**Kick-off: bench-top delta pick-and-place trainer with vibrating tray**

Technical colleges and small assembly shops want to teach and try flexible feeding on a bench. We will build 120 stations a year: a delta robot, a backlit vibrating tray, an overhead camera and the controller, in one unit.

**Work**
- Carry 0.75 kg of tool and part on an M5 port, at 4 g anywhere over the tray. Supply a 2 mm vacuum nozzle for 5 g parts.
- One cycle a second: 50 mm up and down at each end, 150 mm across.
- Repeat a placement within 0.1 mm; turn the part 180° either way.
- Tray floor at least 130 x 85 mm, holding 0.5 kg of loose parts. It must move them in any direction, and the robot must reach all of it.
- A tool and part hanging 50 mm below the port must get out of the tray.
- Students watch and load the placing area from three sides. The camera sees the tray while the robot places.

**Place and connections**
- Dry indoor bench, inside a guarded cell. Fixed parts within 270 mm wide, 520 deep and 680 high, without cords; the arms may swing outside. At most 30 kg.
- Two M8 bench bolts, 200 mm apart.
- 230 V through an IEC inlet, 600 W sustained. Air at 0.5 to 0.7 MPa by 6 mm tube.
- Two USB sockets, one HDMI, and isolated 24 V signals to the cell.

**Safety**
- Category 1 emergency stop, with the cell's guard in the same circuit.
- The arms stay up without power, but a person can free a trapped finger by hand.

**Business**
This is an upper-middle-priced product: cost matters, but comes after accuracy. We are a small machine and sheet-metal shop. There is no budget for moulds or casting patterns, and two fitters assemble everything with hand tools and simple jigs.

# The design

## What 0.75 kg at 4 g asks for

I allow 0.2 kg for the moving head. Lifting at 4 g then takes 0.95 x 5 x 9.81 = 47 N, and swinging sideways 0.95 x 4 x 9.81 = 37 N.

At 4 g, a 50 mm stroke takes 2√(0.05/39.2) = 0.07 s and a 150 mm transfer 0.12 s. Four strokes and two transfers, there and back, make 0.53 s, which leaves nearly half a second for gripping and settling. Stiffness and play therefore matter more than speed.

## Keeping three sides open

| Choice | Alternative | Why it loses | Taken |
|---|---|---|---|
| Frame | Four-post gantry | Two posts stand in the placing area | Two front posts, overhanging top plate |
| Delta drive | Carriages on upright rails | The rails surround the work | Three rotary arms under the plate |
| Reducer | Planetary, 3 arcmin of play | 0.00087 rad x 120 mm = 0.1 mm at the elbow, the whole tolerance | Strain wave, 30 to 1 |
| Rod joints | Ball cups held by springs | A rod in tension can lift its cup off the ball | Forks on preloaded bearings |
| Tray drive | One magnet on leaf springs | Moves parts one way only | Four upright voice coils |

The tray's centre lies 163 mm behind the front, under the camera. The delta's axis is at 295 mm, so the head is clear of the camera's view while it places. With the nozzle down at the bench, though, the near right elbow dips into that view. The axis also sits 15 mm left of centre, which gives the near right elbow more room beside its post.

The plate overhangs the posts by 135 mm at the delta's axis. As a beam clamped at the posts, with 180 mm of width left beside a cable hole, 15 mm of aluminium sags 47 x 135³ / (3 x 69,000 x 50,600) = 0.01 mm.

The posts are the softer part. If the window's net section (36 x 20 mm a post) ran the full 400 mm, 37 N sideways would move the plate 37 x 400³ / (12 x 69,000 x 48,000) = 0.06 mm. The cable groove and the plate's twist add to that. The robot must settle before it lets go.

## Links long enough for the tray's near edge

The near edge of the visible floor is 181 mm from the delta's axis. The left arm's rods reach it by leaning sideways: asin(181/230) = 52°. A rod that leans much further can meet its upper arm, so the controller stops at 52°. A 200 mm rod would need 65°, so the rods are 230 mm between pivots. With 120 mm upper arms, the far right arm would hang about 87° below level with the nozzle in a sharp near right corner, the worst one, within its 90°.

## Shoulders

If one arm took the whole 47 N at 120 mm, it would need 5.6 N m. The arms' own inertia comes on top. Each shoulder gives 4 N m rated and 9 N m peak. Whether a cycle's effective torque stays within the 4 N m has to be worked out. With the flexspline held, the ratio is 31, so 6,000 rpm gives 1,160°/s, or 2.4 m/s at the elbow. The tool peaks at the same speed in the 150 mm transfer, so a pose in which an elbow must outrun the tool needs a slower move.

The reducer's crossed roller bearing carries the arm. Each motor has a spring-applied brake and an absolute encoder. A rubber buffer stops each arm at 30° above level. Downward there is only the controller's limit. Whether an arm can overrun it, and needs a lower buffer, must be settled before release.

## Pivots without play

The controller limits each rod to 50 N. At the root of a cross shaft's flat tongue this gives 50 x 14 / 19.5 = 36 MPa. Doubled for the notch, that is 72 MPa, against a fatigue strength of about 160 MPa for bare 7075 and some 100 MPa anodised.

Every fork has two flanged bearings. A binding screw clamps both inner rings on the tongue. One outer ring is pressed in. The other slips in wet with retaining compound and cures while a wave washer preloads the pair with about 10 N.

## Turning the tool

A 36 mm hollow-shaft stepper turns the M5 port directly, and the vacuum passes through its shaft. It gives 0.06 N m rated and 0.1 N m peak, against 0.006 N m of drag in the rotary elbow. Its bearings allow 2 N m of tilt. The port is 40 mm below the motor's middle, so 0.75 kg swung at 4 g (29 N) may have its centre of mass up to 28 mm below the port. The centre must also lie within 0.1 / 29 = 0.003 m of the turning axis, or the swing twists the motor out of place.

## A tray that floats

Four springs push and four pull, together 4 x 3.2 + 4 x 0.6 = 15 N/mm. With 0.5 kg of parts the tray sinks 0.3 mm. Work takes ±1 mm, and the coils stop at ±2 mm. Rubber mounts let the tray pitch and roll without cocking the coil guides. Each coil has its own stroke and phase, so parts can be walked any way.

## Pieces for 120 sets a year

With no moulds or patterns, the shapes suit 3-axis milling, turning and flat sheet with few bends.

| Pieces | Material | Process and what it asks |
|---|---|---|
| Base, foot bars, posts, top plate, hood walls, brackets, feeder base and cheeks, tray carrier | 6061-T6 | Milled from plate; round inside corners, dowels where position matters |
| Motor flanges | 6061-T6 | Turned, then drilled |
| Upper arms, forks, platform | 7075-T6 | Milled; pressed bearing seats to H6 |
| Cross shafts | 7075-T6 | Turned, then flats milled |
| Pivot screws | Stainless 303 | Turned, hexagon broached |
| Nozzle holder | Brass | Turned, milled |
| Hood panels, lid | DC01, painted | Laser; one bend in each panel |
| Deck, camera mount | Galvanised steel | Laser; the mount is bent |
| Cable cover | Stainless 304 | Laser |
| Feeder front and back | 5052-H32 | Laser |
| Tray rim, cable guide | Acetal | Milled; turned |
| Tray floor, gasket | Acrylic, foam | Cut flat |
| Springs | Spring steel | Coiled |
| Circuit boards | FR4 | Etched and placed |

Bought parts include the carbon tubes, motors, reducers, bearings, drives, supplies, computer, camera, voice coils and pneumatics.

## Lines that swing with the arms

The vacuum tube and stepper cable pass a gland and a flared guide between the brackets, and are tied to one rod. Below that tie, 160 mm of cable spans at most 139 mm, and 144 mm of tube at most 142 mm. Servo cables rise through 28 mm holes. The feeder's two cables run in a covered groove in the right post, with a plug under the cover.

## Stop, hold and release

The stop button or the guard opens a safety relay. The drives brake at once and hold the arms until the brakes have fallen in; the motion supply of nozzle motor and coils opens. After 0.3 s, delayed contacts cut the torque and the brakes' supply. A hold-to-run button frees the brakes while torque stays off. It needs the 24 V supply, so it does nothing in a power cut. A small 24 V battery must then feed the brakes and the drives' logic while the button is held; its size and place have to be worked out.

## Building and servicing it

1. Build the feeder aside and bolt it to the base; add the posts.
2. Hang the three shoulders under the top plate and set it on the posts.
3. Bond the rods in a pin jig, then join the head to the elbows.
4. Fit electronics, walls, cables, panels and lid.

The lid lifts off by six screws. The feeder leaves by four bolts and its plug, once the cable cover is off. A shoulder drops 6 mm off its dowels and slides out along its arm.

## Check against the brief

- **0.75 kg at 4 g over the whole tray:** missed. It holds over the middle, for a load centred within 3 mm of the axis and 28 mm below the port; the near right corner allows only 0.7 g. The delta needs longer arms and rods under a higher top plate, for which the station can grow 680 - 600 = 80 mm taller; its posts would then sway 0.06 x (480 / 400)³ = 0.10 mm, so they must be stiffer too. Whether this gives 4 g within 50 N a rod, the links' lengths, the shoulders' torque, the near right elbow's room beside its post and the camera's view have to be worked out anew.
- **5 g on the nozzle:** lifting takes 0.005 x 5 x 9.81 = 0.25 N of the 0.38 N that it holds. Swinging at 4 g needs a friction of 0.2 / (0.38 - 0.05) = 0.6, which smooth parts lack on steel; they need a softer tip or slower transfers, to be tested.
- **One cycle a second:** 0.53 s of motion from the middle, with gripping and settling to be tested. Missed from the near right corner with 0.75 kg, where the motion alone takes about 1 s; the longer links must cure this too. The 50 mm lift is also missed over the tray: its floor lies 17 mm below the rim, so a load hanging 50 mm may rise only 37 + 17 - 50 = 4 mm off it.
- **0.1 mm placing:** to be tested; post sway is the main risk. The lost motion of the reducers and their Oldham couplings must be asked of the maker and added.
- **180° either way:** range met; turning a 0.75 kg load is to be tested.
- **Tray floor:** met, 149 x 97 mm visible but for one filled corner. This leaves 130 x 85 mm whole: 19 + 12 - 4 for the round corner opposite = 27 mm, more than the 26 mm that is filled.
- **0.5 kg of parts, moved any way:** the springs carry it, sinking 0.3 mm from 0.1 mm high, which takes 0.2 mm of the 2 - 1 = 1 mm beyond the stroke; the walking is to be tested, as the coils run open loop.
- **Reach all of the floor:** met, as the rim fills the near left corner by 26 mm along each edge. With 5 mm kept to the left post, about 1% of a square floor would be out of reach there. The left arm's lower fork reaches 32.5 mm nearer the front than the nozzle, which costs 80 + 5 + 32.5 - 114.2 = 3.3 mm over the first 22 mm of the near edge. The near right arm's fork reaches 45 mm nearer the front and 16.4 mm further left, which costs 80 + 5 + 45 - 114.2 = 15.8 mm by 74.8 + 16.4 - 85 = 6.2 mm. The slant covers both, as 22 + 3.3 and 15.8 + 6.2 are under 26.
- **50 mm hanging load:** met only over the rim's left end, where the port rises 60 mm above it. Elsewhere it may rise only 37 mm, so the higher plate must add at least 50 - 37 = 13 mm to clear the rim, and 50 - 4 = 46 mm for the cycle's lift, beyond what the longer rods take back.
- **Three open sides:** met; the posts reach back 160 mm at most, and the placing area begins at 234 mm.
- **Camera sees the tray during placing:** missed in part; with the nozzle down at the bench, the near right elbow hides some of the floor. The camera takes its picture before the nozzle goes down, with the head right of the delta's axis; further left, a rod of that arm crosses the view even then. The view at that moment and the time it costs are to be tested. The miss stays open: the new links must keep the elbow out of view, or the buyer must be asked to allow the earlier picture.
- **Size:** met, about 237 x 461 x 600 mm of 270 x 520 x 680 mm. The right motor overhangs the 220 mm frame by about 10 mm.
- **Mass:** met by estimate, 26 of 30 kg.
- **Bench bolts, inlet, air, sockets and signals:** met, with 9 mm holes 200 mm apart, a C14 inlet, a 6 mm elbow, two USB, one HDMI and optocoupled signals. Valve and ejector must be ordered for 0.7 MPa.
- **600 W sustained:** the supplies deliver 336 + 150 = 486 W; input to be tested.
- **Category 1 stop, arms held without power:** provided; to be tested.
- **Freeing a finger by hand:** to be tested with the 24 V supply on; missed in a power cut.
- **Two fitters, hand tools, simple jigs:** planned so; to be tried on the first set.
- **Cost:** not costed; parts and shop hours for 120 sets have to be priced.

**Open points, not yet in the model below**
- Release waits for: the battery for the brakes; the longer links, with the higher plate and stiffer posts; the camera's view; the decision on lower arm buffers; the costing.

design.py (build123d, millimetres) builds the pieces and their assembly, and ends with product, the parts list, where each made piece names the folder of its shop programs. Its other words: bodies: what moves as one, the first standing still; joins: how the copies of a body hold; joints: a tree, each at 0 in the pose drawn; stops: copies that meet at the end of a range; loops: pins that close a linkage; couples: gears, screws, belts and cables; springs: their two ends; cables: drawn only; order: each copy with the way it comes from, and how far; show: about six seconds of the product at work; yearly: how many are made in a year; spec: the ratings, loads, sizes and flows of such a product; drives: what moves each axis; tools: tool points with their payload; unit: two parts of one bought reducer or screw; tolerances: datums, sizes and fits that matter, by piece. Part 1 of 4:

FILE: design.py
"""Bench-top delta picking station: cantilever frame, three-arm delta with a turning nozzle, vibrating tray, controller hood."""

import math
from itertools import combinations

from build123d import *


# ---------------------------------------------------------------- threads and fits
PITCH = {2: 0.4, 2.5: 0.45, 3: 0.5, 4: 0.7, 5: 0.8, 6: 1, 8: 1.25, 16: 1.5}  # ISO metric coarse; M16 is the cable gland's fine thread
CLEAR = {2.5: 2.9, 3: 3.4, 4: 4.5, 5: 5.5, 6: 6.6, 8: 9}  # clearance holes
SINK = {3: 6, 4: 8, 5: 10, 6: 11, 8: 15}  # counterbores for ISO 4762 heads
TIGHT, EASY = -0.02, 0.02  # reamed dowel holes: the pin is pressed into one piece and slips into the other
LEAD, SMALL_LEAD = 0.5, 0.3  # lead-in chamfers of bores, spigots and shaft ends
EDGE_BREAK = 0.25  # on the cut edges that a hand meets: chamfered on the mill, brushed on sheet
INSIDE_R = 2.1  # inside corners of arm, platform and wall take a 4 mm cutter

# ---------------------------------------------------------------- frame
WIDTH = 220
BASE_L, BASE_T, BASE_R, BASE_EDGE = 360, 20, 12, 0.8
CORNER = 1.5  # chamfer on the upright front edges
FIXTURE_SCREWS, BENCH_HOLES, BENCH_SINK = [(-45, 10), (45, 10)], [(-100, 286), (100, 286)], 7.5  # two M8 bolts in the bench holes keep it from creeping at full speed
FOOT_H = 10
POST_T, POST_D, POST_TOP_D = 20, 80, 160
POST_X = (WIDTH - POST_T) / 2
POST_Z, KNEE_Z = BASE_T + FOOT_H, 302
WINDOW_Y, WINDOW_Z, WINDOW_R = (16, 60), (46, 214), 4.5
SLOT_W, SLOT_L = 6, 38
POST_SLOTS = [(23 + 11.5 * k, z) for z in (259, 322) for k in range(4)] + [(20 + 14 * k, 382) for k in range(5)]
FOOT_SCREW, FOOT_DOWELS, FOOT_SINK = 8, (22, 40), 7
SILL_SCREW = 51  # in the sill of the post's window
HEAD_SCREWS, HEAD_DOWELS, HEAD_SINK = (12, 70, 120), (40, 95), 7
GROOVE_W, GROOVE_DEEP, GROOVE_IN, GROOVE_Z, GROOVE_R = 6, 11, 11, 38, 30  # cable groove in the right post
PLUG_ROOM, PLUG_ROOM_DEEP, PLUG_ROOM_AT = (10, 36), 14, (71, 100)  # the groove widens for the feeder's plug
STRIP_W, STRIP_T, STRIP_Z = 15, 1, 54
STRIP_SCREW_Z, STRIP_SCREW_IN = (60, 147, 244, 291, 374), 4
TOP_Z, TOP_T = 445, 15
TOP_L = 420
UNDER_Z = TOP_Z - TOP_T
GUSSET = math.atan2(POST_TOP_D - POST_D, UNDER_Z - KNEE_Z)
FEEDER_WAY, FEEDER_WAY_SIZE = (83, 148), (32, 20)  # the post leaves 22 x 20 of it open for the plugs

# ---------------------------------------------------------------- delta: axes and links
DELTA = Vector(-15, 295, 350)  # middle of the three shoulder axes
AZIMUTHS = (180, 300, 60)
SHOULDER_R, ARM_L, ROD_L, PAIR, WRIST_R = 40, 120, 230, 55, 28
PLATFORM = Vector(16, 290, 181)
ARM_RANGE = (-30, 90)  # degrees below level
# The controller keeps every fork within 52 degrees of square, so that its rod clears the upper arm; each arm 3 degrees off its buffer; and all links 5 clear of posts and tray.
# It stops at 0.5 degrees of lag.
# It picks from all of the tray's floor, as the rim fills the corner by the left post. It sets the acceleration so that this loads no rod with
# over 50 N, which also keeps the shoulders under their peak: with 0.75 kg that is 4 g over the tray's middle and 0.7 g in its near right corner, with the nozzle alone 3 g there.
# Over the tray the tool port rises 37 above the rim at the least, and 60 at the rim's left end: that is the way out for a tool and part of up to 50.

# A shoulder's own frame: x outward, y along its axis toward the motor, z up.
BRACKET_Y = (10, 25)
BRACKET_OUT, BRACKET_TOP, BRACKET_LOW, BRACKET_HEEL = 38, 37, -42, -49
BRACKET_CHAMFER, BRACKET_BROW = 26, (4, 9)
RISER_X, RISER_TOP = 5, UNDER_Z - DELTA.Z
NOTCH_X, NOTCH_Z, NOTCH_R = -39, (-31, 36), 7  # room for the next arm's hub, also when that shoulder is let down off its dowels
MITRE_GAP = 0.3  # between neighbouring brackets
RISER_SCREWS, RISER_DOWELS, RISER_SINK, RISER_PROUD = (-48, -6), (-36, -18), 6, 5  # the dowels end flush with the top plate's upper face
MOTOR_WAY, MOTOR_WAY_D, WAY_EDGE = (-6, 46), 28, 1  # cable holes in the top plate; a servo's plug passes beside the other lead
# Every stop is braked by the motors, so only a fault runs an arm into its rubber buffer. That takes the 0.7 J of half speed, and no arm goes faster in the last 25 degrees.
BUFFER_D, BUFFER_H, BUFFER_STUD, BUFFER_GAP = 20, 24, 10, 0.1
BUFFER_SPACERS = (20, 0, 0)  # the left arm reaches past the top plate, so its buffer hangs lower and further in
GLAND, GLAND_THREAD, GLAND_LINES = 16, 6, 2.5  # grips the two lines that swing with the platform
GUIDE_D, GUIDE_BORE, GUIDE_L = 18, 9.5, RISER_TOP - BRACKET_LOW + 2  # a tube leads them down between the brackets and past their heels
GUIDE_FLARE, GUIDE_LIP = 30, 1  # its mouth opens on a radius of 7.5 cable diameters
GUIDE_THREAD, GUIDE_RELIEF, GUIDE_CHAMFER = TOP_T - GLAND_THREAD - 0.5, (13.8, 2.15), 1  # it screws into the gland's thread from below
REDUCER_D, REDUCER_Y, REDUCER_NOSE = 70, (14.5, 22), 56  # flat hat-type strain wave unit, size 14
REDUCER_PCD, OUTPUT_PCD, OUTPUT_D, OUTPUT_PILOT = 64, 43, 49, 36  # its two bolt circles
RATIO = 31  # a 30 to 1 set with its flexspline held
RING_ANGLES = [22.5 + 45 * k for k in range(8)]
FLANGE_D, FLANGE_T, FLANGE_SINK = 73, 7, 4
MOTOR_TAP, MOTOR_DRILL = 6.1, 7.2  # blind, since grease lies behind them
JACK_ANGLES = (45, 225)
SEAL_D, SEAL_CORD, SEAL_GROOVE = 55.5, 1.5, (2, 1.15)  # O-ring 54 x 1.5 between flange and reducer
SMALL_SEAL_D = 34.5  # O-ring 33 x 1.5 under the motor and in the arm's hub
MOTOR_Y = BRACKET_Y[1] + FLANGE_T
MOTOR_SQ, MOTOR_L, MOTOR_PILOT, MOTOR_PCD, MOTOR_EAR = 40, 90, 30, 46, 5  # 40 mm servo flange
MOTOR_ANGLES = (135, 315)
MOTOR_SHAFT, MOTOR_SHAFT_L, KEY_W, KEY_L = 8, 25, 3, 16  # servos of this frame have a 3 mm key
POWER_PLUG, ENCODER_PLUG, PLUG_Z = (-6, 66), (0, 99), 26.5  # where the cables leave the motor
ENCODER_SCREWS, ENCODER_SEAT, ENCODER_SCREW_L = [(-9, 115.5), (9, 115.5)], 28.5, 12  # two screws stand in the rear corners of the encoder's plug
ARM_T, HUB_D, ARM_ROOT, ARM_TIP, ARM_NOSE, ARM_CHAMFER = 15, 52, 12, 8.5, 8.5, 3
HUB_RECESS, HUB_ROOM, HUB_SINK = (34, 1.5), (30, 8.5), 3.5  # depths
PILOT_H = 2  # of the reducer's output
ARM_DOWEL_PROUD = 4  # the dowel is pressed into the bare arm, which lies flat on the anvil, and slips into the reducer's output
HUB_SEAT = PILOT_H + SEAL_GROOVE[1]
LUG_ANGLE, LUG_R, LUG_D = 97, 28, 8
GAUGE_D, GAUGE_R = 3, 31.5  # the arm is level when its lug meets a pin gauge set in the bracket
TRUSS, POCKET_DEEP, POCKET_R, RIB = (28, 40, 52, 68, 84, 99, 112), 12, 2.5, 2  # pockets between the ribs
BEARING, BEARING_FLANGE, BEARING_SEAT = (8, 12, 3.5), (13.6, 0.8), 11.98  # MF128ZZ, pressed into a seat of 12 N6 up to its flange
SEAT_BAND = "H6"  # on the drawn size of each pressed bearing's seat, which is its low limit; the bearings have extra radial play for the press
SHAFT_D, SHAFT_COLLAR, SHAFT_RING = 7.98, 9.5, 2  # slips in up to its collar, and is bonded under a weight of 1 kg, which preloads the pair
SHAFT_END, NECK_D, NECK_Z = 7, 6, 12.5
TONGUE, TONGUE_Z, TONGUE_R = 4.2, 13.5, 2
FORK_T, FORK_W, FORK_L, FORK_END = 9, 10, 18, 6.5
FORK_TAPER = 30  # the flank of a chamfer cutter
FORK_GAP, FORK_SLOT = 5, 14
# A pivot has no play. Its screws clamp both inner rings on the tongue, and one outer ring is pressed into the fork. The other slips into its seat, wet with retaining
# compound, and cures while a wave washer under its flange preloads the pair: 42 N/mm x 0.25 = 10 N, and 6 to 15 N if the whole stack strays by 0.1.
WAVE_WASHER, WAVE_FREE, WAVE_SET, PIVOT_SLIP = (6.5, 8.5, 0.15), 0.7, 0.45, 6.37  # bore, outside and sheet; height free and fitted; the seat beside it
THIN_EAR = FORK_T / 2 - WAVE_SET  # the face that the washer lies on
PIVOT_BEARING, PIVOT_FLANGE, PIVOT_INNER, PIVOT_SEAT = (3.175, 6.35, 2.78), (7.52, 0.79), 3.57, 6.33  # FR144ZZEE, with a wide inner ring
PIVOT_PIN, PIVOT_HEAD, PIVOT_KEY, PIVOT_THREAD, PIVOT_TAP = 3.15, (4.8, 1), (1.5, 1.3), 2, 5.5
PIVOT_SHORT = 0.3  # the pin ends inside the far ring
TUBE_D, TUBE_BORE = 6, 4
SPIGOT_D, SPIGOT_L = 3.85, 12  # bonded in the carbon tube
ROD_GAP = 0.25  # the tube is cut short: the forks cure on the two parallel pins of one jig, which clocks them and sets every rod to 0.02

# ---------------------------------------------------------------- platform and nozzle
LUG_H, LUG_OUT, LUG_CHAMFER = 16, 36, 2.5
CUP_D, CUP_ROOM, CUP_BORE, CUP_TOP, CUP_FLOOR = 41, 41.8, 37.4, -1, -5  # seat of the nozzle motor
STEPPER_D, STEPPER_L, STEPPER_PILOT, STEPPER_PCD = 36, 28, 22, 29
STEPPER_ANGLES, STEPPER_ENCODER = (45, 135, 225, 315), (22, 7)
STEPPER_CAP = STEPPER_L - STEPPER_ENCODER[1]
STEPPER_PLUG, STEPPER_PLUG_Z = (7, 12, 8), 12  # on the motor's right side
WRIST_CLIP, WRIST_CLIP_TURN = dict(d=4, wide=5, thick=0.8, screw=2.5, reach=7), 247.5  # clamps the cable on the motor's rear cap, so that the plug takes no pull
SPINDLE_D, SPINDLE_BORE, SPINDLE_Z, SPINDLE_TAIL = 6, 2.5, (-20, 24), 8  # its tail has an M5 port
HOLDER_Z, HOLDER_L, HOLDER_D, HOLDER_NECK, HOLDER_HEAD = -31, 19, 13, 12, 7
HOLDER_FLATS = 11  # for a spanner, when the tool is changed
HOLDER_SET_Z, HOLDER_SEAL, HOLDER_WAY, HOLDER_PORT = 15, (4.1, 0.8), 2, 5.5  # O-ring 2 x 1 under the shaft's end
COLLAR_D, COLLAR_H, NEEDLE_D, TIP_Z = 13, 8, 2, -53
TOOL_ELBOW_TURN = 145
FILTER_D, FILTER_L = 15, 52
FILTER_AT, FILTER_WAY = Vector(-87, 311, 281), Vector(-0.62, 0, 0.78).normalized()
LOOP_AT, LOOP_WAY = Vector(-34, 312, 250), Vector(-1, 0.4, 0).normalized()  # where tube and cable hang lowest
LINE_D, LINE_AT, TIE_AT = 4, ((-4.8, 1.5), (-1.5, 4.8)), 112  # stepper cable and vacuum tube are tied to the first rod at this one place
# From that tie each line hangs in a service loop between the two rods. The cable has 160 to its clip, and spans 139 at most over the whole range of the three shoulders;
# it bends to R 16 (a robot cable, for 4 diameters). The tube has 144 to the elbow, which swivels toward the tie, spans 142 at most, and bends to R 19 (polyurethane, for R 10).
# A loop's belly beside the rod, then its way over the platform, each point with its heading
WRIST_LOOPS = [(((8, 29, 183), (0.1, 1, 0.6)), ((-44, 14, 14), (1, -0.15, -0.3)), ((-23, -5, 15), (0.25, -1, 0.35))),
               (((8, 23, 164), (0, 1, 0.5)), ((-41, 27, 38), (1, -0.2, 0.2)))]

# ---------------------------------------------------------------- feeder
FEEDER_Y = 163
FEEDER_BASE = (204, 142, 10)
FEEDER_Z = BASE_T + FEEDER_BASE[2]
FEEDER_BOLTS = [(x, y) for x in (-96, 96) for y in (-46, 46)]
FEEDER_DOWELS = [(-30, 20), (30, 20)]
TRAY_W, TRAY_D, TRAY_R = 180, 128, 3
CHEEK_T, CHEEK_H, PANEL_T = 8, 34, 1.5
CHEEK_X, CHEEK_L = (TRAY_W - CHEEK_T) / 2, TRAY_D - 2 * PANEL_T
CHEEK_SCREWS, FEEDER_SINK = (-40, 40), 4.5
PANEL_SCREWS, PANEL_WAY, GROMMET_HOLE = (6, 28), (73.5, 9), 12
COILS = [(x, y) for y in (-50, 50) for x in (-58, 58)]
COIL_D, COIL_H, COIL_SCREWS, COIL_BOSS = 22, 24, 6, 1.5
STROKE, COIL_TRAVEL = 1, 2  # each way: in work, and to the stops inside the coils
RUBBER_D, RUBBER_H, RUBBER_STUD, RUBBER_TAP = 10, 10, 6, 4.5  # a mount on each plunger lets the tray pitch and roll without cocking the guides
# The tray floats between four springs that push (3.2 N/mm, 8.7 N each) and four that pull (0.6 N/mm, 6.9 N each), so none comes loose anywhere between the stops.
# Together they give 15 N/mm: it stands 0.1 high empty and 0.2 low with 0.5 kg of parts, which leaves the stroke 0.8 clear of the stops, and it rings at 27 to 19 Hz.
SPRING_D, SPRING_WIRE, SPRING_TURNS, SPRING_FREE = 13.5, 1.2, 3.5, 19.7
PULL_D, PULL_WIRE, PULL_TURNS, PULL_FREE = 6, 0.6, 14, 19.5
ANCHORS, ANCHOR_EYE, ANCHOR_THREAD = [(x, y) for y in (-56.5, 56.5) for x in (-41, 41)], 5, 5  # the pulling springs are hooked into screwed eyes
CARRIER_Z, CARRIER_T, CARRIER_WINDOW, CARRIER_BOSS, HEAD_ROOM = 71, 6, (150, 98, 6), 7.5, 8  # window and bosses
SPRING_L, PULL_L = CARRIER_Z - FEEDER_Z - COIL_H, CARRIER_Z - FEEDER_Z - 2 * ANCHOR_EYE
RIM_Z, RIM_H = CARRIER_Z + CARRIER_T, 29
WELL, WELL_DEEP, WELL_SLOPE = (168, 116, 15), 16, 30
WELL_FILL = 26  # along both edges of the floor: the rim fills the corner by the left post, where the links have no room
REBATE, REBATE_H, FLOOR_T, FLOOR_PLAY = (158, 106, 7), 12, 3, 0.3
REBATE_LEAD, REBATE_SLOPE = 2, 30  # centres the floor as the rim goes on
GASKET_T, GASKET_SET = 3, 2  # foam, free and squeezed: it takes up the acrylic's 0.3 of thickness
FLOOR_Z = RIM_Z + REBATE_H - FLOOR_T
RIM_SCREWS, RIM_SINK = [(x, y) for x in (-84, 84) for y in (-58, 58)], 4
RIM_PORTS, RIM_PORT_Z, RIM_PORT_DEEP, RIM_MOUTH = (-61, 61), 18, 7.5, 4.5  # plugged threads for a hopper chute
LIGHT, LIGHT_POST = (146, 82), 25
LIGHT_HOLES, LIGHT_PLUG = [(x, y) for x in (-36, 36) for y in (-33, 33)], (36, 0)
TERMINAL_STRIP_AT, TERMINAL_STRIP, TERMINAL_STRIP_PITCH, TERMINAL_STRIP_WEB = (0, -10), (63, 16.5, 13), 8, 6.4
BOARD_T, BOARD_HOLE = 1.6, 3.2

# ---------------------------------------------------------------- hood
HOOD_T, HOOD_R, HOOD_H, HOOD_SLOPE, HOOD_GAP = 1.5, 2, 125, 30, 0.7
WALL_T = 10  # side walls of the hood
WALL_X, WALL_IN = (WIDTH - WALL_T) / 2, WIDTH / 2 - WALL_T
HOOD_SCREW_Z = (13, 82)  # above the top plate
HOOD_PLAY, HOOD_HOLE = 0.5, 4  # room over the walls and round the screws for the scatter of the bends
LID_Y, LID_H, LID_SCREW_Y = HOOD_SLOPE + 2, HOOD_H - HOOD_T - HOOD_PLAY, (60, 210, 360)  # the roof is a lid between the two fixed panels
WALL_SCREWS, WALL_DOWEL = (190, 265, 400), 26
WALL_VENTS = {-1: [(55 + 12 * k, 62) for k in range(6)], 1: [(55 + 12 * k, 98) for k in range(6)]}
WALL_VENT_L = {-1: 70, 1: 26}
FAN_S, FAN_T, FAN_P, FAN_FL, FAN_BORE, FAN_HUB = 92, 25, 82.5, 4, 88, 37
FANS = [(-52.5, 83), (52.5, 83)]
GUARD_WIRE, GUARD_RISE, GUARD_RINGS = 1.6, 2.4, (8, 15, 22, 29, 36, 43)
USBS, USB_SCREWS, USB_CUT = [(-92.7, 55), (-76.8, 55)], 30, (7, 15)  # USB type A
HDMI, HDMI_SCREWS, HDMI_CUT = (-84.8, 20.5), 27, (7.5, 17)  # HDMI type A
SOCKET_L = 32
TERMINAL, TERMINAL_POLES, TERMINAL_PITCH, TERMINAL_H = (10, 37), 10, 3.5, 13
TERMINAL_SCREWS, TERMINAL_CUT = [(-20, 2), (20, 2)], (34, 10)
AIR_INLET, AIR_THREAD, AIR_TURN = (85, 21), 12, 218
INLET, INLET_CUT, INLET_SCREWS = (160, 40), (27.5, 47.5), 20  # IEC 60320 C14, in the left wall over the post, where its cord hangs clear of the arms
STOP_X, STOP_HOLE, RESET_X, RESET_HOLE = -15, 22.3, 25, 16.2  # 22 and 16 mm panel holes in the far slope, where a hand comes from above
RELEASE = (-45, 60)  # the brake release, a second 16 mm button: in the far panel, so that the other hand reaches the platform
HOOD_STUD, BACK_STUD, LID_STUD = (-55, 14), (44, 30), (-44, 355)  # an earth stud is welded inside each sheet, and masked
HOOD_VENTS, HOOD_VENT = [(52 + 9 * k, 45) for k in range(5)], (4, 56)  # they face the closed end of the 48 V supply

# ---------------------------------------------------------------- under the hood
DRIVE, DRIVE_FEET = (118, 26, 70), 64
DRIVES = [(-14, 61 + 30 * k) for k in range(3)]
DRIVE_PORTS = {"supply": -52, "bus out": -37, "bus in": -22, "stop out": 2, "stop in": 17, "encoder": 35, "motor": 51}
RELAY, RELAY_AT, RELAY_FEET = (22.5, 70, 70), (67, 85), 40
RELAY_PORTS = {"guard": -24, "drives": -8, "board": 8, "buttons": 24}
# The mains cable to the 24 V supply is sheathed, and clipped to top plate and right wall, clear of the deck and of every hole.
MAINS_CLIP = dict(d=6, wide=10, thick=1.2, screw=4, reach=11)
MAINS_Z = MAINS_CLIP["d"] / 2 + MAINS_CLIP["thick"]
MAINS_LANE, MAINS_X, MAINS_RISER = 139.5, WALL_IN - MAINS_Z, 392
MAINS_WAY = [(-46, MAINS_LANE), (57, MAINS_LANE), (57, 174), (MAINS_X, MAINS_X + 117), (MAINS_X, MAINS_RISER)]
MAINS_CLIPS = [((-19, MAINS_LANE), 90), ((28, MAINS_LANE), 90), ((77, 194), 135), ((MAINS_X, 270), 180), ((MAINS_X, 360), 180)]  # where it is held, and the way to the clip's screw
RISER_CLIP, SHEATH_ENDS, CLIP_WASHER = (MAINS_RISER - MAINS_CLIP["reach"], 62), (30, 70), (4.3, 9, 0.8)
PLATE_EARTHS, WALL_EARTHS, LUG_T, LOCK_T = [(-66, 192), (20, 392), (10, 26)], {-1: (192, 30), 1: (402, 84)}, 0.8, 0.5  # the faces under them are masked bare
SUPPLY_48, SUPPLY_48_AT, SUPPLY_48_HOLES = (199, 105, 41), (300, 57.5), (151, 57)
SUPPLY_24, SUPPLY_24_AT, SUPPLY_24_HOLES = (159, 97, 30), (292, 62.5), (117, 77)
SUPPLY_SINK, SUPPLY_TAP = 4.5, 5  # screws 10 long bite 4.5 deep, and stay 0.5 short of the depth that the supplies allow
AIR_T = 18  # valve, ejector and vacuum switch stand so far off the right wall
VALVE, VALVE_AT, VALVE_HOLES, VALVE_PORTS = (44, 27), (98, 40), [(-17.5, 9), (17.5, 9)], 8  # 3/2, G1/8
EJECTOR, EJECTOR_AT, EJECTOR_HOLES = (30, 24), (152, 67.5), [(-9, -8), (9, -8)]
SWITCH, SWITCH_AT, SWITCH_HOLES = (30, 30), (191, 62), [(-12, -12), (12, 12)]
SWITCH_WINDOW = (20, 20, 5)  # its display and keys look out through the wall
CAMERA_SQ, CAMERA_L, CAMERA_Z, LENS_D, LENS_L, LENS_WAY = 29, 42, 14, 28, 36, 34
MOUNT_W, MOUNT_H, MOUNT_FOOT, MOUNT_T, MOUNT_R = 34, 44, 24, 2, 2
MOUNT_SCREWS, MOUNT_SCREW_Y, CAMERA_SCREW_Z = (-10, 10), 16, 30
DECK, DECK_Y, DECK_POST, DECK_T = (108, 184), 282, 50, 1.5
DECK_HOLES = [(x, y) for x in (-49, 49) for y in (-87, 87)]
DECK_Z = TOP_Z + DECK_POST + DECK_T
COMPUTER, COMPUTER_Y, COMPUTER_HOLES = (100, 56, 28), 229, (80, 40)
IO_BOARD, IO_Y, IO_POST = (104, 100), 314, 8
IO_HOLES = [(x, y) for x in (-48, 48) for y in (-46, 46)]
IO_Z = DECK_Z + IO_POST
IO_PLUGS = {"supply": (36, 44), "relay": (47, 24), "computer": (47, 6), "feeder": (47, -24), "field": (-46, 5),
            "fan 1": (-38, -45), "fan 2": (-29, -45), "valve": (-20, -45), "switch": (-9.5, -45), "link": (2.75, -45), "stepper": (20, -45)}

X, Y, Z = Vector(1, 0, 0), Vector(0, 1, 0), Vector(0, 0, 1)
UP, DOWN = (Align.CENTER, Align.CENTER, Align.MIN), (Align.CENTER, Align.CENTER, Align.MAX)


# ================================================================ features that many pieces share
def seat(point, out=Z, across=None):
    """A place on a face, with its z pointing out of the material."""
    return Plane(origin=point, x_dir=across, z_dir=out).location


def ring(pcd, angles):
    return [(pcd / 2 * math.cos(math.radians(a)), pcd / 2 * math.sin(math.radians(a))) for a in angles]


def grid(wide, high):
    return [(x * wide / 2, y * high / 2) for x in (-1, 1) for y in (-1, 1)]


def round_holes(d, places):
    with Locations(*places):
        Circle(d / 2)


def drill(d, deep):
    Cylinder(d / 2, deep, align=DOWN, mode=Mode.SUBTRACT)


def tap(d, deep):
    """A blind thread, drilled three pitches deeper."""
    drill(d, deep)
    drill(d - PITCH[d], deep + 3 * PITCH[d])


def sink(d, deep, through):
    drill(CLEAR[d], through)
    drill(SINK[d], deep)


def lead_in(d, size=LEAD):
    Cone(d / 2, d / 2 + size, size, align=DOWN, mode=Mode.SUBTRACT)


def break_sheet(sheet, *bent):
    """Breaks the cut edges on both sides of a sheet. It lies level, or its flats have the normals given, with bends about x between them."""
    skin = [face for normal in bent or [Z] for face in sheet.faces().filter_by(Axis((0, 0, 0), normal)).sort_by(SortBy.AREA)[-2:]]
    skin += [face for face in sheet.faces().filter_by(GeomType.CYLINDER) if bent and face.axis_of_rotation.is_parallel(Axis.X)]
    edges = [edge for face in skin for edge in face.edges()]
    chamfer([edge for edge in edges if edges.count(edge) == 1], EDGE_BREAK)


def turned(*points, mode=Mode.ADD):
    """Revolves the (radius, z) outline about z."""
    revolve(Face(Wire.make_polygon([(r, 0, z) for r, z in points])), Axis.Z, mode=mode)


def hexagon(across_flats, z, high):
    extrude(Face(Wire.make_polygon([(x, y, z) for x, y in ring(across_flats / math.cos(math.pi / 6), range(0, 360, 60))])), high, Z)


def key_socket(across_flats, top, deep):
    extrude(Face(Wire.make_polygon([(x, y, top) for x, y in ring(across_flats / math.cos(math.pi / 6), range(0, 360, 60))])), deep, -Z, mode=Mode.SUBTRACT)


# ================================================================ frame
def post_edge(z, inside=0):
    """The y of a post's far edge at height z, or of a line that runs so far inside it."""
    return max(POST_D - inside, POST_D + (z - KNEE_Z) * math.tan(GUSSET) - inside / math.cos(GUSSET))


def post_knee(inside):
    return POST_D - inside, KNEE_Z + inside * math.tan(GUSSET / 2)


STRIP_SCREWS = [(post_edge(z, STRIP_SCREW_IN), z) for z in STRIP_SCREW_Z]
SHOULDERS = [Pos(DELTA) * Rot(0, 0, a) * Pos(SHOULDER_R, 0, 0) for a in AZIMUTHS]


def spot(frame, x, y, z):
    return (frame * Pos(x, y, z)).position


def under_top(places):
    """Where places (x, y) of the three shoulders lie on the top plate."""
    return [tuple(spot(s, x, y, 0))[:2] for s in SHOULDERS for x, y in places]


RISER_MID = sum(BRACKET_Y) / 2
BRACKET_SCREWS = under_top([(x, RISER_MID) for x in RISER_SCREWS])
BRACKET_DOWELS = under_top([(x, RISER_MID) for x in RISER_DOWELS])
MOTOR_WAYS = under_top([MOTOR_WAY])
MOUNT_Y = FEEDER_Y + CAMERA_SQ / 2
DRIVE_SCREWS = [(x + s * DRIVE_FEET, y) for x, y in DRIVES for s in (-1, 1)]
RELAY_SCREWS = [(RELAY_AT[0], RELAY_AT[1] + s * RELAY_FEET) for s in (-1, 1)]
UNIT_SCREWS = DRIVE_SCREWS + RELAY_SCREWS + [(x, MOUNT_Y + MOUNT_SCREW_Y) for x in MOUNT_SCREWS]
DECK_POSTS = [(x, DECK_Y + y) for x, y in DECK_HOLES]
FLOOR_CLIPS = [Pos(x, y, 0) * Rot(0, 0, turn) * Pos(MAINS_CLIP["reach"], 0, 0) for (x, y), turn in MAINS_CLIPS]
CLIP_SCREWS = [tuple(at.position)[:2] for at in FLOOR_CLIPS]


def arm_half(x):
    return ARM_ROOT + (ARM_TIP - ARM_ROOT) * (x - HUB_D / 2) / (ARM_L - HUB_D / 2)


def buffer_x(spacer):
    """How far out the dome of a buffer meets the back of the raised arm."""
    taper = math.atan(arm_half(0) - arm_half(1))
    slope, clear = math.radians(-ARM_RANGE[0]) - taper, arm_half(0) * math.cos(taper) + BUFFER_D / 2 + BUFFER_GAP
    return ((RISER_TOP - spacer - BUFFER_H + BUFFER_D / 2) * math.cos(slope) - clear) / math.sin(slope)


BUFFERS = [tuple(spot(s, buffer_x(spacer), 0, 0))[:2] for s, spacer in zip(SHOULDERS, BUFFER_SPACERS)]


def both_sides(x, ys):
    return [(s * x, y) for s in (-1, 1) for y in ys]


def make_base_plate():
    with BuildPart() as base:
        with BuildSketch() as outline:
            Rectangle(WIDTH, BASE_L, align=(Align.CENTER, Align.MIN))
            fillet(outline.vertices().group_by(Axis.Y)[-1], BASE_R)
            fillet(outline.vertices().group_by(Axis.Y)[0], CORNER)
        extrude(amount=BASE_T)
        chamfer(base.edges().group_by(Axis.Z)[-1], BASE_EDGE)
        with Locations(*[(x, y, BASE_T) for x, y in BENCH_HOLES]):
            sink(8, BENCH_SINK, BASE_T)
        with Locations(*[(x, y, BASE_T) for x, y in FIXTURE_SCREWS]):  # M8 threads for a fixture or lifting eyes
            drill(SINK[8], BENCH_SINK)
            drill(8, BASE_T)
        with Locations(*[seat((x, y, 0), -Z) for x, y in both_sides(POST_X, [FOOT_SCREW])]):
            sink(6, FOOT_SINK, BASE_T)
        with Locations(*[(x, y, BASE_T) for x, y in both_sides(POST_X, FOOT_DOWELS)], *[(x, FEEDER_Y + y, BASE_T) for x, y in FEEDER_DOWELS]):
            drill(5 + TIGHT, BASE_T)
        with Locations(*[(x, y, BASE_T) for x, y in both_sides(POST_X, [SILL_SCREW])], *[(x, FEEDER_Y + y, BASE_T) for x, y in FEEDER_BOLTS]):
            tap(5, 12)
    return base.part


def make_foot_bar():
    with BuildPart() as foot:
        Box(POST_T, POST_D, FOOT_H, align=(Align.CENTER, Align.MIN, Align.MIN))
        chamfer(foot.edges().group_by(Axis.Z)[-1], BASE_EDGE)
        with Locations((0, FOOT_SCREW, FOOT_H)):
            drill(CLEAR[6], FOOT_H)
        with Locations((0, SILL_SCREW, FOOT_H)):
            drill(CLEAR[5], FOOT_H)
        with Locations(*[(0, y, FOOT_H) for y in FOOT_DOWELS]):
            drill(5 + EASY, FOOT_H)
    return foot.part


def make_left_post():
    with BuildPart() as post:
        with BuildSketch(Plane.YZ) as outline:
            Polygon((0, POST_Z), (POST_D, POST_Z), (POST_D, KNEE_Z), (POST_TOP_D, UNDER_Z), (0, UNDER_Z), align=None)
            fillet(outline.vertices().filter_by_position(Axis.Y, KNEE_Z - 1, KNEE_Z + 1), GROOVE_R - GROOVE_IN)  # a milled knee is round
            with Locations((sum(WINDOW_Y) / 2, sum(WINDOW_Z) / 2)):
                RectangleRounded(WINDOW_Y[1] - WINDOW_Y[0], WINDOW_Z[1] - WINDOW_Z[0], WINDOW_R, mode=Mode.SUBTRACT)
            with Locations(*POST_SLOTS):
                SlotOverall(SLOT_L, SLOT_W, rotation=90, mode=Mode.SUBTRACT)
        extrude(amount=POST_T / 2, both=True)
        chamfer(post.edges().filter_by(Axis.Z).group_by(Axis.Y)[0], CORNER)
        with Locations(seat((0, FOOT_SCREW, POST_Z), -Z), *[(0, y, UNDER_Z) for y in HEAD_SCREWS]):
            tap(6, 14)
        with Locations((0, SILL_SCREW, WINDOW_Z[0])):
            drill(CLEAR[5], WINDOW_Z[0] - POST_Z)
        with Locations(*[seat((0, y, POST_Z), -Z) for y in FOOT_DOWELS], *[(0, y, UNDER_Z) for y in HEAD_DOWELS]):
            drill(5 + EASY, 10)
    return post.part


def groove_line(past=0):
    """The middle of the cable groove, as (y, z)."""
    return [(post_edge(GROOVE_Z, GROOVE_IN), GROOVE_Z), post_knee(GROOVE_IN), (post_edge(UNDER_Z + past, GROOVE_IN), UNDER_Z + past)]


def make_right_post():
    with BuildPart() as post:
        add(make_left_post())
        with BuildSketch(Plane.YZ.offset(-POST_T / 2)):
            with BuildLine():
                FilletPolyline(*groove_line(GROOVE_W), radius=GROOVE_R)
                offset(amount=GROOVE_W / 2)
            make_face()
        extrude(amount=GROOVE_DEEP, mode=Mode.SUBTRACT)
        with BuildSketch(Plane.YZ.offset(-POST_T / 2)):
            with Locations(PLUG_ROOM_AT):
                RectangleRounded(*PLUG_ROOM, GROOVE_W / 2)
        extrude(amount=PLUG_ROOM_DEEP, mode=Mode.SUBTRACT)
        with Locations(*[seat((-POST_T / 2, y, z), -X) for y, z in STRIP_SCREWS]):
            tap(3, 7)
    return post.part


def make_cable_cover():
    top = UNDER_Z - 0.5
    with BuildPart() as cover:
        with BuildSketch() as outline:
            Polygon((POST_D, STRIP_Z), post_knee(0), (post_edge(top), top), (post_edge(top, STRIP_W), top), post_knee(STRIP_W), (POST_D - STRIP_W, STRIP_Z + GROOVE_W), align=None)
            fillet(outline.vertices().filter_by_position(Axis.Y, KNEE_Z - 10, KNEE_Z + 10), GROOVE_R - GROOVE_IN)
            fillet(outline.vertices().group_by(Axis.Y)[0], 2)
            with Locations(*STRIP_SCREWS):
                Circle(CLEAR[3] / 2, mode=Mode.SUBTRACT)
        extrude(amount=STRIP_T)
        break_sheet(cover)
    return cover.part


def top_ways():
    with BuildSketch() as ways:
        round_holes(MOTOR_WAY_D, MOTOR_WAYS)
        round_holes(LENS_WAY, [(0, FEEDER_Y)])
        with Locations(FEEDER_WAY):
            SlotOverall(*FEEDER_WAY_SIZE)
    return ways.sketch


def make_top_plate():
    with BuildPart() as top:
        Box(WIDTH, TOP_L, TOP_T, align=(Align.CENTER, Align.MIN, Align.MAX))
        chamfer(top.edges().filter_by(Axis.Z), CORNER)
        extrude(top_ways(), TOP_T, -Z, mode=Mode.SUBTRACT)
        chamfer([edge for face in top.faces().filter_by(Axis.Z) for wire in face.inner_wires() for edge in wire.edges()], WAY_EDGE)
        with Locations(*both_sides(POST_X, HEAD_SCREWS)):
            sink(6, HEAD_SINK, TOP_T)
        with Locations(*both_sides(POST_X, HEAD_DOWELS)):
            drill(5 + TIGHT, TOP_T)
        with Locations(*BRACKET_SCREWS):
            sink(5, RISER_SINK, TOP_T)
        with Locations(*BRACKET_DOWELS, *both_sides(WALL_X, [WALL_DOWEL])):
            drill(4 + TIGHT, TOP_T)
        with Locations(*both_sides(WALL_X, WALL_SCREWS)):
            drill(CLEAR[4], TOP_T)
        with Locations(*UNIT_SCREWS, *PLATE_EARTHS, *CLIP_SCREWS):
            tap(4, 9)
        with Locations((DELTA.X, DELTA.Y)):
            drill(GLAND, TOP_T)
        with Locations(*DECK_POSTS):
            tap(3, 8)
        with Locations(*BUFFERS):
            drill(6, TOP_T)
    return top.part


FLARE_TURN = math.acos(1 - ((GUIDE_D - GUIDE_BORE) / 2 - 2 * GUIDE_LIP) / (GUIDE_FLARE - GUIDE_LIP))
GUIDE_THROAT = GUIDE_LIP + (GUIDE_FLARE - GUIDE_LIP) * math.sin(FLARE_TURN)  # from the end to where the flare begins
GUIDE_MOUTH = (GUIDE_BORE / 2 + GUIDE_FLARE * (1 - math.cos(FLARE_TURN)), GUIDE_LIP * (1 - math.sin(FLARE_TURN)))  # radius and depth at which it runs into the lip


def make_cable_guide():
    """z = 0 is the shoulder that seats under the top plate."""
    out, bore, crest, (neck, wide) = GUIDE_D / 2, GUIDE_BORE / 2, GLAND / 2, GUIDE_RELIEF
    throat, mouth, rim = (bore, GUIDE_THROAT - GUIDE_L), (GUIDE_MOUTH[0], GUIDE_MOUTH[1] - GUIDE_L), (out, GUIDE_LIP - GUIDE_L)
    with BuildPart() as guide:
        with BuildSketch(Plane.XZ):
            with BuildLine():
                Polyline(throat, (bore, GUIDE_THREAD - LEAD), (bore + LEAD, GUIDE_THREAD), (crest - GUIDE_CHAMFER, GUIDE_THREAD), (crest, GUIDE_THREAD - GUIDE_CHAMFER),
                         (crest, wide), (neck / 2, wide), (neck / 2, 0), (out, 0), rim)
                ThreePointArc(rim, (out - GUIDE_LIP, -GUIDE_L), mouth)
                TangentArc(throat, mouth, tangent=(0, -1))
            make_face()
        revolve(axis=Axis.Z)
    return guide.part


# ================================================================ shoulder
def mitre(y):
    """The x at which a bracket's riser meets the face of the next bracket."""
    return -SHOULDER_R - (BRACKET_Y[0] - MITRE_GAP + y / 2) / math.cos(math.pi / 6)


GAUGE = ring(2 * GAUGE_R, [LUG_ANGLE - math.degrees(math.acos((LUG_R**2 + GAUGE_R**2 - ((LUG_D + GAUGE_D) / 2)**2) / (2 * LUG_R * GAUGE_R)))])[0]


def make_shoulder_bracket():
    near, far = BRACKET_Y
    with BuildPart() as bracket:
        with BuildSketch(Plane.XZ.offset(-near)) as outline:
            Polygon((BRACKET_HEEL, BRACKET_LOW), (BRACKET_OUT - BRACKET_CHAMFER, BRACKET_LOW), (BRACKET_OUT, BRACKET_LOW + BRACKET_CHAMFER),
                    (BRACKET_OUT, BRACKET_TOP - BRACKET_BROW[1]), (BRACKET_OUT - BRACKET_BROW[0], BRACKET_TOP), (RISER_X, BRACKET_TOP), (RISER_X, RISER_TOP),
                    (mitre(far) + 0.5, RISER_TOP), (mitre(far) + 0.5, NOTCH_Z[1]), (NOTCH_X, NOTCH_Z[1]), (NOTCH_X, NOTCH_Z[0]), (BRACKET_HEEL, NOTCH_Z[0]), align=None)
            fillet([v for v in outline.vertices() if abs(v.X - NOTCH_X) < 0.01 or (v.X, v.Y) == (RISER_X, BRACKET_TOP)], NOTCH_R)
        extrude(amount=near - far)
        with BuildSketch():
            Polygon((mitre(near), near), (mitre(far), far), (mitre(far), near), align=None)
        extrude(amount=RISER_TOP, mode=Mode.SUBTRACT)
        with Locations(seat((0, far, 0), Y)):
            drill(REDUCER_D, far - REDUCER_Y[0])
            drill(REDUCER_NOSE + 1, far - near)
            lead_in(REDUCER_D)
        with Locations(*[seat((x, near, z), -Y) for x, z in ring(REDUCER_PCD, RING_ANGLES)]):
            drill(3, REDUCER_Y[0] - near)
        with Locations(seat((GAUGE[0], near, GAUGE[1]), -Y)):
            drill(GAUGE_D + EASY, REDUCER_Y[0] - near)
        with Locations(*[(x, RISER_MID, RISER_TOP) for x in RISER_SCREWS]):
            tap(5, 13)
        with Locations(*[(x, RISER_MID, RISER_TOP) for x in RISER_DOWELS]):
            drill(4 + EASY, 10)
    return bracket.part


def flange_ring(pcd, angles):
    """Places on a round piece whose z runs along the shoulder's y."""
    return [(x, -y) for x, y in ring(pcd, angles)]


FLANGE_BACK, FLANGE_SPIGOT_D = REDUCER_Y[1] - MOTOR_Y, REDUCER_D - 0.02
FLANGE_SHOULDER = 0.3 - FLANGE_T  # clear of the bracket, so that the spigot clamps the reducer


def make_motor_flange():
    """z = 0 is the face that the motor sits on."""
    back, (wide, deep) = FLANGE_BACK, SEAL_GROOVE
    bore, rim, spigot = MOTOR_PILOT / 2, FLANGE_D / 2, FLANGE_SPIGOT_D / 2
    with BuildPart() as flange:
        turned((bore + SMALL_LEAD, 0), (rim - LEAD, 0), (rim, -LEAD), (rim, FLANGE_SHOULDER), (spigot, FLANGE_SHOULDER), (spigot, back + SMALL_LEAD), (spigot - SMALL_LEAD, back), (bore, back), (bore, -SMALL_LEAD))
        for r, z in ((SEAL_D / 2, back), (SMALL_SEAL_D / 2, -deep)):
            turned((r - wide / 2, z), (r + wide / 2, z), (r + wide / 2, z + deep), (r - wide / 2, z + deep), mode=Mode.SUBTRACT)
        with Locations(*flange_ring(REDUCER_PCD, RING_ANGLES)):
            sink(3, FLANGE_SINK, -back)
        with Locations(*flange_ring(MOTOR_PCD, MOTOR_ANGLES)):
            drill(4, MOTOR_TAP)
            drill(4 - PITCH[4], MOTOR_DRILL)
        with Locations(*flange_ring(REDUCER_PCD, JACK_ANGLES)):  # jacking threads, outside the seal
            drill(4, -back)
    return flange.part


def arm_pockets():
    """The cells between the ribs of the arm's truss."""
    knot = lambda x, side: (x, side * (arm_half(x) - RIB / 2))
    start, *inner, end = TRUSS
    knots = [knot(x, (-1) ** (k + 1)) for k, x in enumerate(inner)]
    cells = [[knot(start, 1), knot(start, -1), *knots[:2]], *[knots[k:k + 3] for k in range(len(knots) - 2)], [*knots[-2:], knot(end, -1), knot(end, 1)]]
    with BuildSketch() as pockets:
        for cell in cells:
            with BuildSketch():
                Polygon(*cell, align=None)
                offset(amount=-RIB / 2, kind=Kind.INTERSECTION)
        fillet(pockets.vertices(), POCKET_R)
    return pockets.sketch


ARM_DOWEL = ring(OUTPUT_PCD, [0])[0]


def make_upper_arm():
    nose, half = ARM_L + ARM_NOSE, ARM_T / 2
    with BuildPart() as arm:
        with BuildSketch(Plane.XZ) as outline:
            Circle(HUB_D / 2)
            Polygon((0, -arm_half(0)), (ARM_L, -ARM_TIP), (nose - ARM_CHAMFER, -ARM_TIP), (nose, ARM_CHAMFER - ARM_TIP),
                    (nose, ARM_TIP - ARM_CHAMFER), (nose - ARM_CHAMFER, ARM_TIP), (ARM_L, ARM_TIP), (0, arm_half(0)), align=None)
            with Locations(*ring(LUG_R, [LUG_ANGLE])):
                SlotCenterToCenter(LUG_R, LUG_D, rotation=LUG_ANGLE)
            fillet([v for v in outline.vertices() if abs(math.hypot(v.X, v.Y) - HUB_D / 2) < 0.01], INSIDE_R)
        extrude(amount=half, both=True)
        extrude(Plane.XZ.offset(-half) * arm_pockets(), POCKET_DEEP, -Y, mode=Mode.SUBTRACT)
        with Locations(seat((0, half, 0), Y)):  # pilot on the reducer's output
            drill(OUTPUT_PILOT, HUB_SEAT)
            drill(*HUB_ROOM)
            lead_in(OUTPUT_PILOT)
        with Locations(seat((ARM_DOWEL[0], half, ARM_DOWEL[1]), Y)):
            drill(3 + TIGHT, 6)
        with Locations(seat((0, -half, 0), -Y)):
            drill(*HUB_RECESS)
        with Locations(*[seat((x, -half, z), -Y) for x, z in ring(OUTPUT_PCD, RING_ANGLES)]):
            sink(3, HUB_SINK, ARM_T)
        with Locations(seat((ARM_L, half, 0), Y), seat((ARM_L, -half, 0), -Y)):
            drill(BEARING_SEAT, half)
            lead_in(BEARING[1], SMALL_LEAD)
    return arm.part


# ================================================================ parallelograms
EYE_BACK = PAIR / 2 - math.sqrt(SHAFT_END**2 - NECK_D**2) / 2  # where the round eye meets its neck
COLLAR_Z = ARM_T / 2 + BEARING_FLANGE[1]


def make_cross_shaft():
    """It has no groove or thread where it bends most, beside the bearings."""
    eye, neck, end, collar, seat_r = SHAFT_END / 2, NECK_D / 2, PAIR / 2, SHAFT_COLLAR / 2, SHAFT_D / 2
    with BuildPart() as shaft:
        with BuildSketch(Plane.XZ):
            with BuildLine():
                ThreePointArc((0, -end - eye), (eye, -end), (neck, -EYE_BACK))
                Polyline((neck, -EYE_BACK), (neck, -NECK_Z), (seat_r, -COLLAR_Z - SHAFT_RING), (seat_r, COLLAR_Z), (collar, COLLAR_Z), (collar, COLLAR_Z + SHAFT_RING), (neck, NECK_Z), (neck, EYE_BACK))
                ThreePointArc((neck, EYE_BACK), (eye, end), (0, end + eye))
                Line((0, end + eye), (0, -end - eye))
            make_face()
        revolve(axis=Axis.Z)
        with BuildSketch(Plane.XZ):
            with GridLocations(TONGUE + SHAFT_COLLAR, 2 * TONGUE_Z + end, 2, 2):
                RectangleRounded(SHAFT_COLLAR, end, TONGUE_R)
        extrude(amount=SHAFT_COLLAR, both=True, mode=Mode.SUBTRACT)
        with Locations(seat((TONGUE / 2, 0, end), X), seat((TONGUE / 2, 0, -end), X)):
            drill(PIVOT_BEARING[0], TONGUE)
            lead_in(PIVOT_BEARING[0], SMALL_LEAD)
    return shaft.part

def make_fork():
    """The pivot is at the origin, along x; the rod leaves along z. The ear on the side -x takes the wave washer."""
    wide, thick, end = FORK_W / 2, FORK_T / 2, FORK_END / 2
    waist = lambda half: FORK_L - (half - end) / math.tan(math.radians(FORK_TAPER))
    with BuildPart() as fork:
        with BuildSketch(Plane.YZ):
            Polygon((-wide, 0), (wide, 0), (wide, waist(wide)), (end, FORK_L), (-end, FORK_L), (-wide, waist(wide)), align=None)
            Circle(wide)
        extrude(amount=thick, both=True)
        with BuildSketch(Plane.XZ):
            Polygon((-THIN_EAR, -FORK_W), (thick, -FORK_W), (thick, waist(thick)), (end, FORK_L), (-end, FORK_L), (-THIN_EAR, waist(THIN_EAR)), align=None)
            SlotOverall(2 * FORK_SLOT, FORK_GAP, rotation=90, mode=Mode.SUBTRACT)
        extrude(amount=FORK_W, both=True, mode=Mode.INTERSECT)
        turned((0, FORK_L), (SPIGOT_D / 2, FORK_L), (SPIGOT_D / 2, FORK_L + SPIGOT_L - LEAD), (SPIGOT_D / 2 - LEAD, FORK_L + SPIGOT_L), (0, FORK_L + SPIGOT_L))
        for face, way, d in ((thick, X, PIVOT_SEAT), (THIN_EAR, -X, PIVOT_SLIP)):
            with Locations(seat(way * face, way)):
                drill(d, face)
                lead_in(d, SMALL_LEAD)
    return fork.part


PIVOT_FACE = TONGUE / 2 + PIVOT_INNER  # the outer end of an inner ring
PIVOT_L = 2 * PIVOT_FACE - PIVOT_SHORT


def make_pivot_screw():
    """The female half of a binding screw; z = 0 is the underside of the head."""
    (head_d, high), pin = PIVOT_HEAD, PIVOT_PIN / 2
    with BuildPart() as screw:
        turned((0, high), (head_d / 2 - SMALL_LEAD, high), (head_d / 2, high - SMALL_LEAD), (head_d / 2, 0), (pin, 0), (pin, SMALL_LEAD - PIVOT_L), (pin - SMALL_LEAD, -PIVOT_L), (0, -PIVOT_L))
        key_socket(PIVOT_KEY[0], high, PIVOT_KEY[1])
        with Locations((0, 0, high)):  # room for the broach's chips
            drill(PIVOT_KEY[0], PIVOT_KEY[1] + SMALL_LEAD)
        with Locations(seat((0, 0, -PIVOT_L), -Z)):
            tap(PIVOT_THREAD, PIVOT_TAP)
    return screw.part


# ================================================================ platform
STEPPER_BOLTS = ring(STEPPER_PCD, STEPPER_ANGLES)


def make_platform():
    low, half = -LUG_H / 2, ARM_T / 2
    with BuildPart() as platform:
        with BuildSketch(Plane.XY.offset(low)) as outline:
            Circle(CUP_D / 2)
            for a in AZIMUTHS:
                with Locations(Rot(0, 0, a)):
                    Rectangle(LUG_OUT, ARM_T, align=(Align.MIN, Align.CENTER))
            fillet([v for v in outline.vertices() if abs(math.hypot(v.X, v.Y) - CUP_D / 2) < 0.01], INSIDE_R)
        extrude(amount=LUG_H)
        chamfer([e for e in platform.edges().filter_by(GeomType.LINE) if abs(math.hypot(e.center().X, e.center().Y) - LUG_OUT) < 0.01], LUG_CHAMFER)
        with Locations((0, 0, -low)):
            drill(CUP_ROOM, -low - CUP_TOP)
            drill(CUP_BORE, -low - CUP_FLOOR)
            drill(STEPPER_PILOT, LUG_H)
        with Locations((0, 0, CUP_FLOOR)):
            lead_in(STEPPER_PILOT, SMALL_LEAD)
            with Locations(*STEPPER_BOLTS):
                drill(CLEAR[2.5], LUG_H)
        with Locations(*[Rot(0, 0, a) * seat((WRIST_R, s * half, 0), s * Y) for a in AZIMUTHS for s in (-1, 1)]):
            drill(BEARING_SEAT, half)
            lead_in(BEARING[1], SMALL_LEAD)
    return platform.part


HOLDER_BORE = HOLDER_Z + HOLDER_L - SPINDLE_Z[0]


def make_nozzle_holder():
    head, neck = HOLDER_D / 2, HOLDER_NECK / 2
    with BuildPart() as holder:
        turned((0, 0), (head - LEAD, 0), (head, LEAD), (head, HOLDER_HEAD - (head - neck)), (neck, HOLDER_HEAD), (neck, HOLDER_L - LEAD), (neck - LEAD, HOLDER_L), (0, HOLDER_L))
        with GridLocations(HOLDER_FLATS + HOLDER_D, 0, 2, 1):
            Box(HOLDER_D, HOLDER_D, HOLDER_HEAD, align=UP, mode=Mode.SUBTRACT)
        with Locations((0, 0, HOLDER_L)):
            drill(SPINDLE_D, HOLDER_BORE)
            drill(HOLDER_SEAL[0], HOLDER_BORE + HOLDER_SEAL[1])
            drill(HOLDER_WAY, HOLDER_L)
            lead_in(SPINDLE_D, SMALL_LEAD)
        with Locations(seat((0, 0, 0), -Z)):  # M5 tool port
            tap(5, HOLDER_PORT)
        with Locations(seat((0, neck, HOLDER_SET_Z), Y)):
            drill(3, neck)
    return holder.part


# ================================================================ feeder
COIL_BOLTS = [(x + s * COIL_SCREWS, y) for x, y in COILS for s in (-1, 1)]
TERMINAL_STRIP_BOLTS = [(TERMINAL_STRIP_AT[0] + s * 3 * TERMINAL_STRIP_PITCH, TERMINAL_STRIP_AT[1]) for s in (-1, 1)]


def make_feeder_base():
    wide, deep, thick = FEEDER_BASE
    with BuildPart() as base:
        with BuildSketch():
            RectangleRounded(wide, deep, TRAY_R)
        extrude(amount=-thick)
        chamfer(base.edges().group_by(Axis.Z)[-1], LEAD)
        with Locations(*FEEDER_BOLTS):
            drill(CLEAR[5], thick)
        with Locations(*FEEDER_DOWELS):
            drill(5 + EASY, thick)
        with Locations(*LIGHT_HOLES, *ANCHORS):
            drill(3, thick)
        with Locations(*TERMINAL_STRIP_BOLTS):
            drill(2.5, thick)
        for d, places in ((4, both_sides(CHEEK_X, CHEEK_SCREWS)), (3, COIL_BOLTS)):
            with Locations(*[seat((x, y, -thick), -Z) for x, y in places]):
                sink(d, FEEDER_SINK, thick)
    return base.part


def make_feeder_cheek():
    with BuildPart() as cheek:
        Box(CHEEK_T, CHEEK_L, CHEEK_H, align=UP)
        with Locations(*[seat((0, y, 0), -Z) for y in CHEEK_SCREWS]):
            tap(4, 9)
        with Locations(*[seat((0, s * CHEEK_L / 2, z), s * Y) for s in (-1, 1) for z in PANEL_SCREWS]):
            tap(3, 8)
    return cheek.part


def make_feeder_back():
    with BuildPart() as panel:
        with BuildSketch():
            with Locations((0, CHEEK_H / 2)):
                RectangleRounded(TRAY_W, CHEEK_H - 0.6, 1)
            with Locations(*both_sides(CHEEK_X, PANEL_SCREWS)):
                Circle(CLEAR[3] / 2, mode=Mode.SUBTRACT)
        extrude(amount=PANEL_T)
    return panel.part


def make_feeder_front():
    with BuildPart() as panel:
        add(make_feeder_back())
        with Locations((*PANEL_WAY, PANEL_T)):
            drill(GROMMET_HOLE, PANEL_T)
    return panel.part


FLOOR = (REBATE[0] - 2 * FLOOR_PLAY, REBATE[1] - 2 * FLOOR_PLAY, REBATE[2] - FLOOR_PLAY)
CARRIER_H = FLOOR_Z - GASKET_SET - CARRIER_Z


def make_tray_carrier():
    with BuildPart() as carrier:
        with BuildSketch():
            RectangleRounded(TRAY_W, TRAY_D, TRAY_R)
        extrude(amount=CARRIER_T)
        with BuildSketch(Plane.XY.offset(CARRIER_T)):  # the collar presses the floor into the rim, through the gasket
            RectangleRounded(*FLOOR)
            RectangleRounded(*CARRIER_WINDOW, mode=Mode.SUBTRACT)
        extrude(amount=CARRIER_H - CARRIER_T)
        with BuildSketch() as window:
            RectangleRounded(*CARRIER_WINDOW)
            with Locations(*COILS):
                Circle(CARRIER_BOSS, mode=Mode.SUBTRACT)
            fillet([v for v in window.vertices() if any(abs(math.dist((v.X, v.Y), c) - CARRIER_BOSS) < 0.01 for c in COILS)], 3.2)
        extrude(amount=CARRIER_T, mode=Mode.SUBTRACT)
        with Locations(*[(x, y, CARRIER_H) for x, y in COILS]):
            drill(HEAD_ROOM, CARRIER_H - CARRIER_T)
            drill(CLEAR[3], CARRIER_H)
        with Locations(*[(x, y, CARRIER_T) for x, y in RIM_SCREWS + ANCHORS]):
            drill(3, CARRIER_T)
    return carrier.part


WELL_FOOT = tuple(size - k * WELL_DEEP * math.tan(math.radians(WELL_SLOPE)) for size, k in zip(WELL, (2, 2, 1)))
REBATE_MOUTH = REBATE_LEAD * math.tan(math.radians(REBATE_SLOPE))
MOUTH_FILL = WELL_FILL + (2 - math.sqrt(2)) * WELL_DEEP * math.tan(math.radians(WELL_SLOPE))  # the same slant at the rim's top


def well_corners(size, fill):
    """The well's outline before its corners are rounded; the near left one is filled."""
    x, y = size[0] / 2, size[1] / 2
    return [(fill - x, -y), (x, -y), (x, y), (-x, y), (-x, fill - y)]


def make_tray_rim():
    with BuildPart() as rim:
        with BuildSketch():
            RectangleRounded(TRAY_W, TRAY_D, TRAY_R)
        extrude(amount=RIM_H)
        with BuildSketch() as foot:
            Polygon(*well_corners(WELL_FOOT, WELL_FILL), align=None)
            fillet(foot.vertices(), WELL_FOOT[2])
        extrude(amount=RIM_H, mode=Mode.SUBTRACT)
        with BuildSketch(Plane.XY.offset(RIM_H)) as mouth:
            Polygon(*well_corners(WELL, MOUTH_FILL), align=None)
            fillet(mouth.vertices(), WELL[2])
        extrude(amount=-WELL_DEEP, taper=WELL_SLOPE, mode=Mode.SUBTRACT)
        with BuildSketch():
            RectangleRounded(*REBATE)
        extrude(amount=REBATE_H, mode=Mode.SUBTRACT)
        with BuildSketch():
            RectangleRounded(*REBATE)
            offset(amount=REBATE_MOUTH)
        extrude(amount=REBATE_LEAD, taper=REBATE_SLOPE, mode=Mode.SUBTRACT)
        with Locations(*[(x, y, RIM_H) for x, y in RIM_SCREWS]):
            sink(3, RIM_SINK, RIM_H)
        with Locations(*[seat((x, s * TRAY_D / 2, RIM_PORT_Z), s * Y) for s in (-1, 1) for x in RIM_PORTS]):
            tap(3, RIM_PORT_DEEP)
            lead_in(3, (RIM_MOUTH - 3) / 2)
    return rim.part


def make_tray_floor():
    with BuildPart() as floor:
        with BuildSketch():
            RectangleRounded(*FLOOR)
        extrude(amount=FLOOR_T)
    return floor.part


def make_floor_gasket():
    with BuildPart() as gasket:
        with BuildSketch():
            RectangleRounded(*FLOOR)
            RectangleRounded(*CARRIER_WINDOW, mode=Mode.SUBTRACT)
        extrude(amount=GASKET_T)
    return gasket.part


def make_tray_spring():
    with BuildPart() as spring:
        Cylinder(SPRING_D / 2, SPRING_L, align=UP)
        Cylinder(SPRING_D / 2 - SPRING_WIRE, SPRING_L, align=UP, mode=Mode.SUBTRACT)
    return spring.part


def make_pull_spring():
    """From hook to hook."""
    with BuildPart() as spring:
        Cylinder(PULL_D / 2, PULL_L, align=UP)
        Cylinder(PULL_D / 2 - PULL_WIRE, PULL_L, align=UP, mode=Mode.SUBTRACT)
    return spring.part


def bare_board(size, holes):
    with BuildPart() as board:
        with BuildSketch():
            Rectangle(*size)
            with Locations(*holes):
                Circle(BOARD_HOLE / 2, mode=Mode.SUBTRACT)
        extrude(amount=BOARD_T)
    return board.part


def make_light_board():
    return bare_board(LIGHT, LIGHT_HOLES)
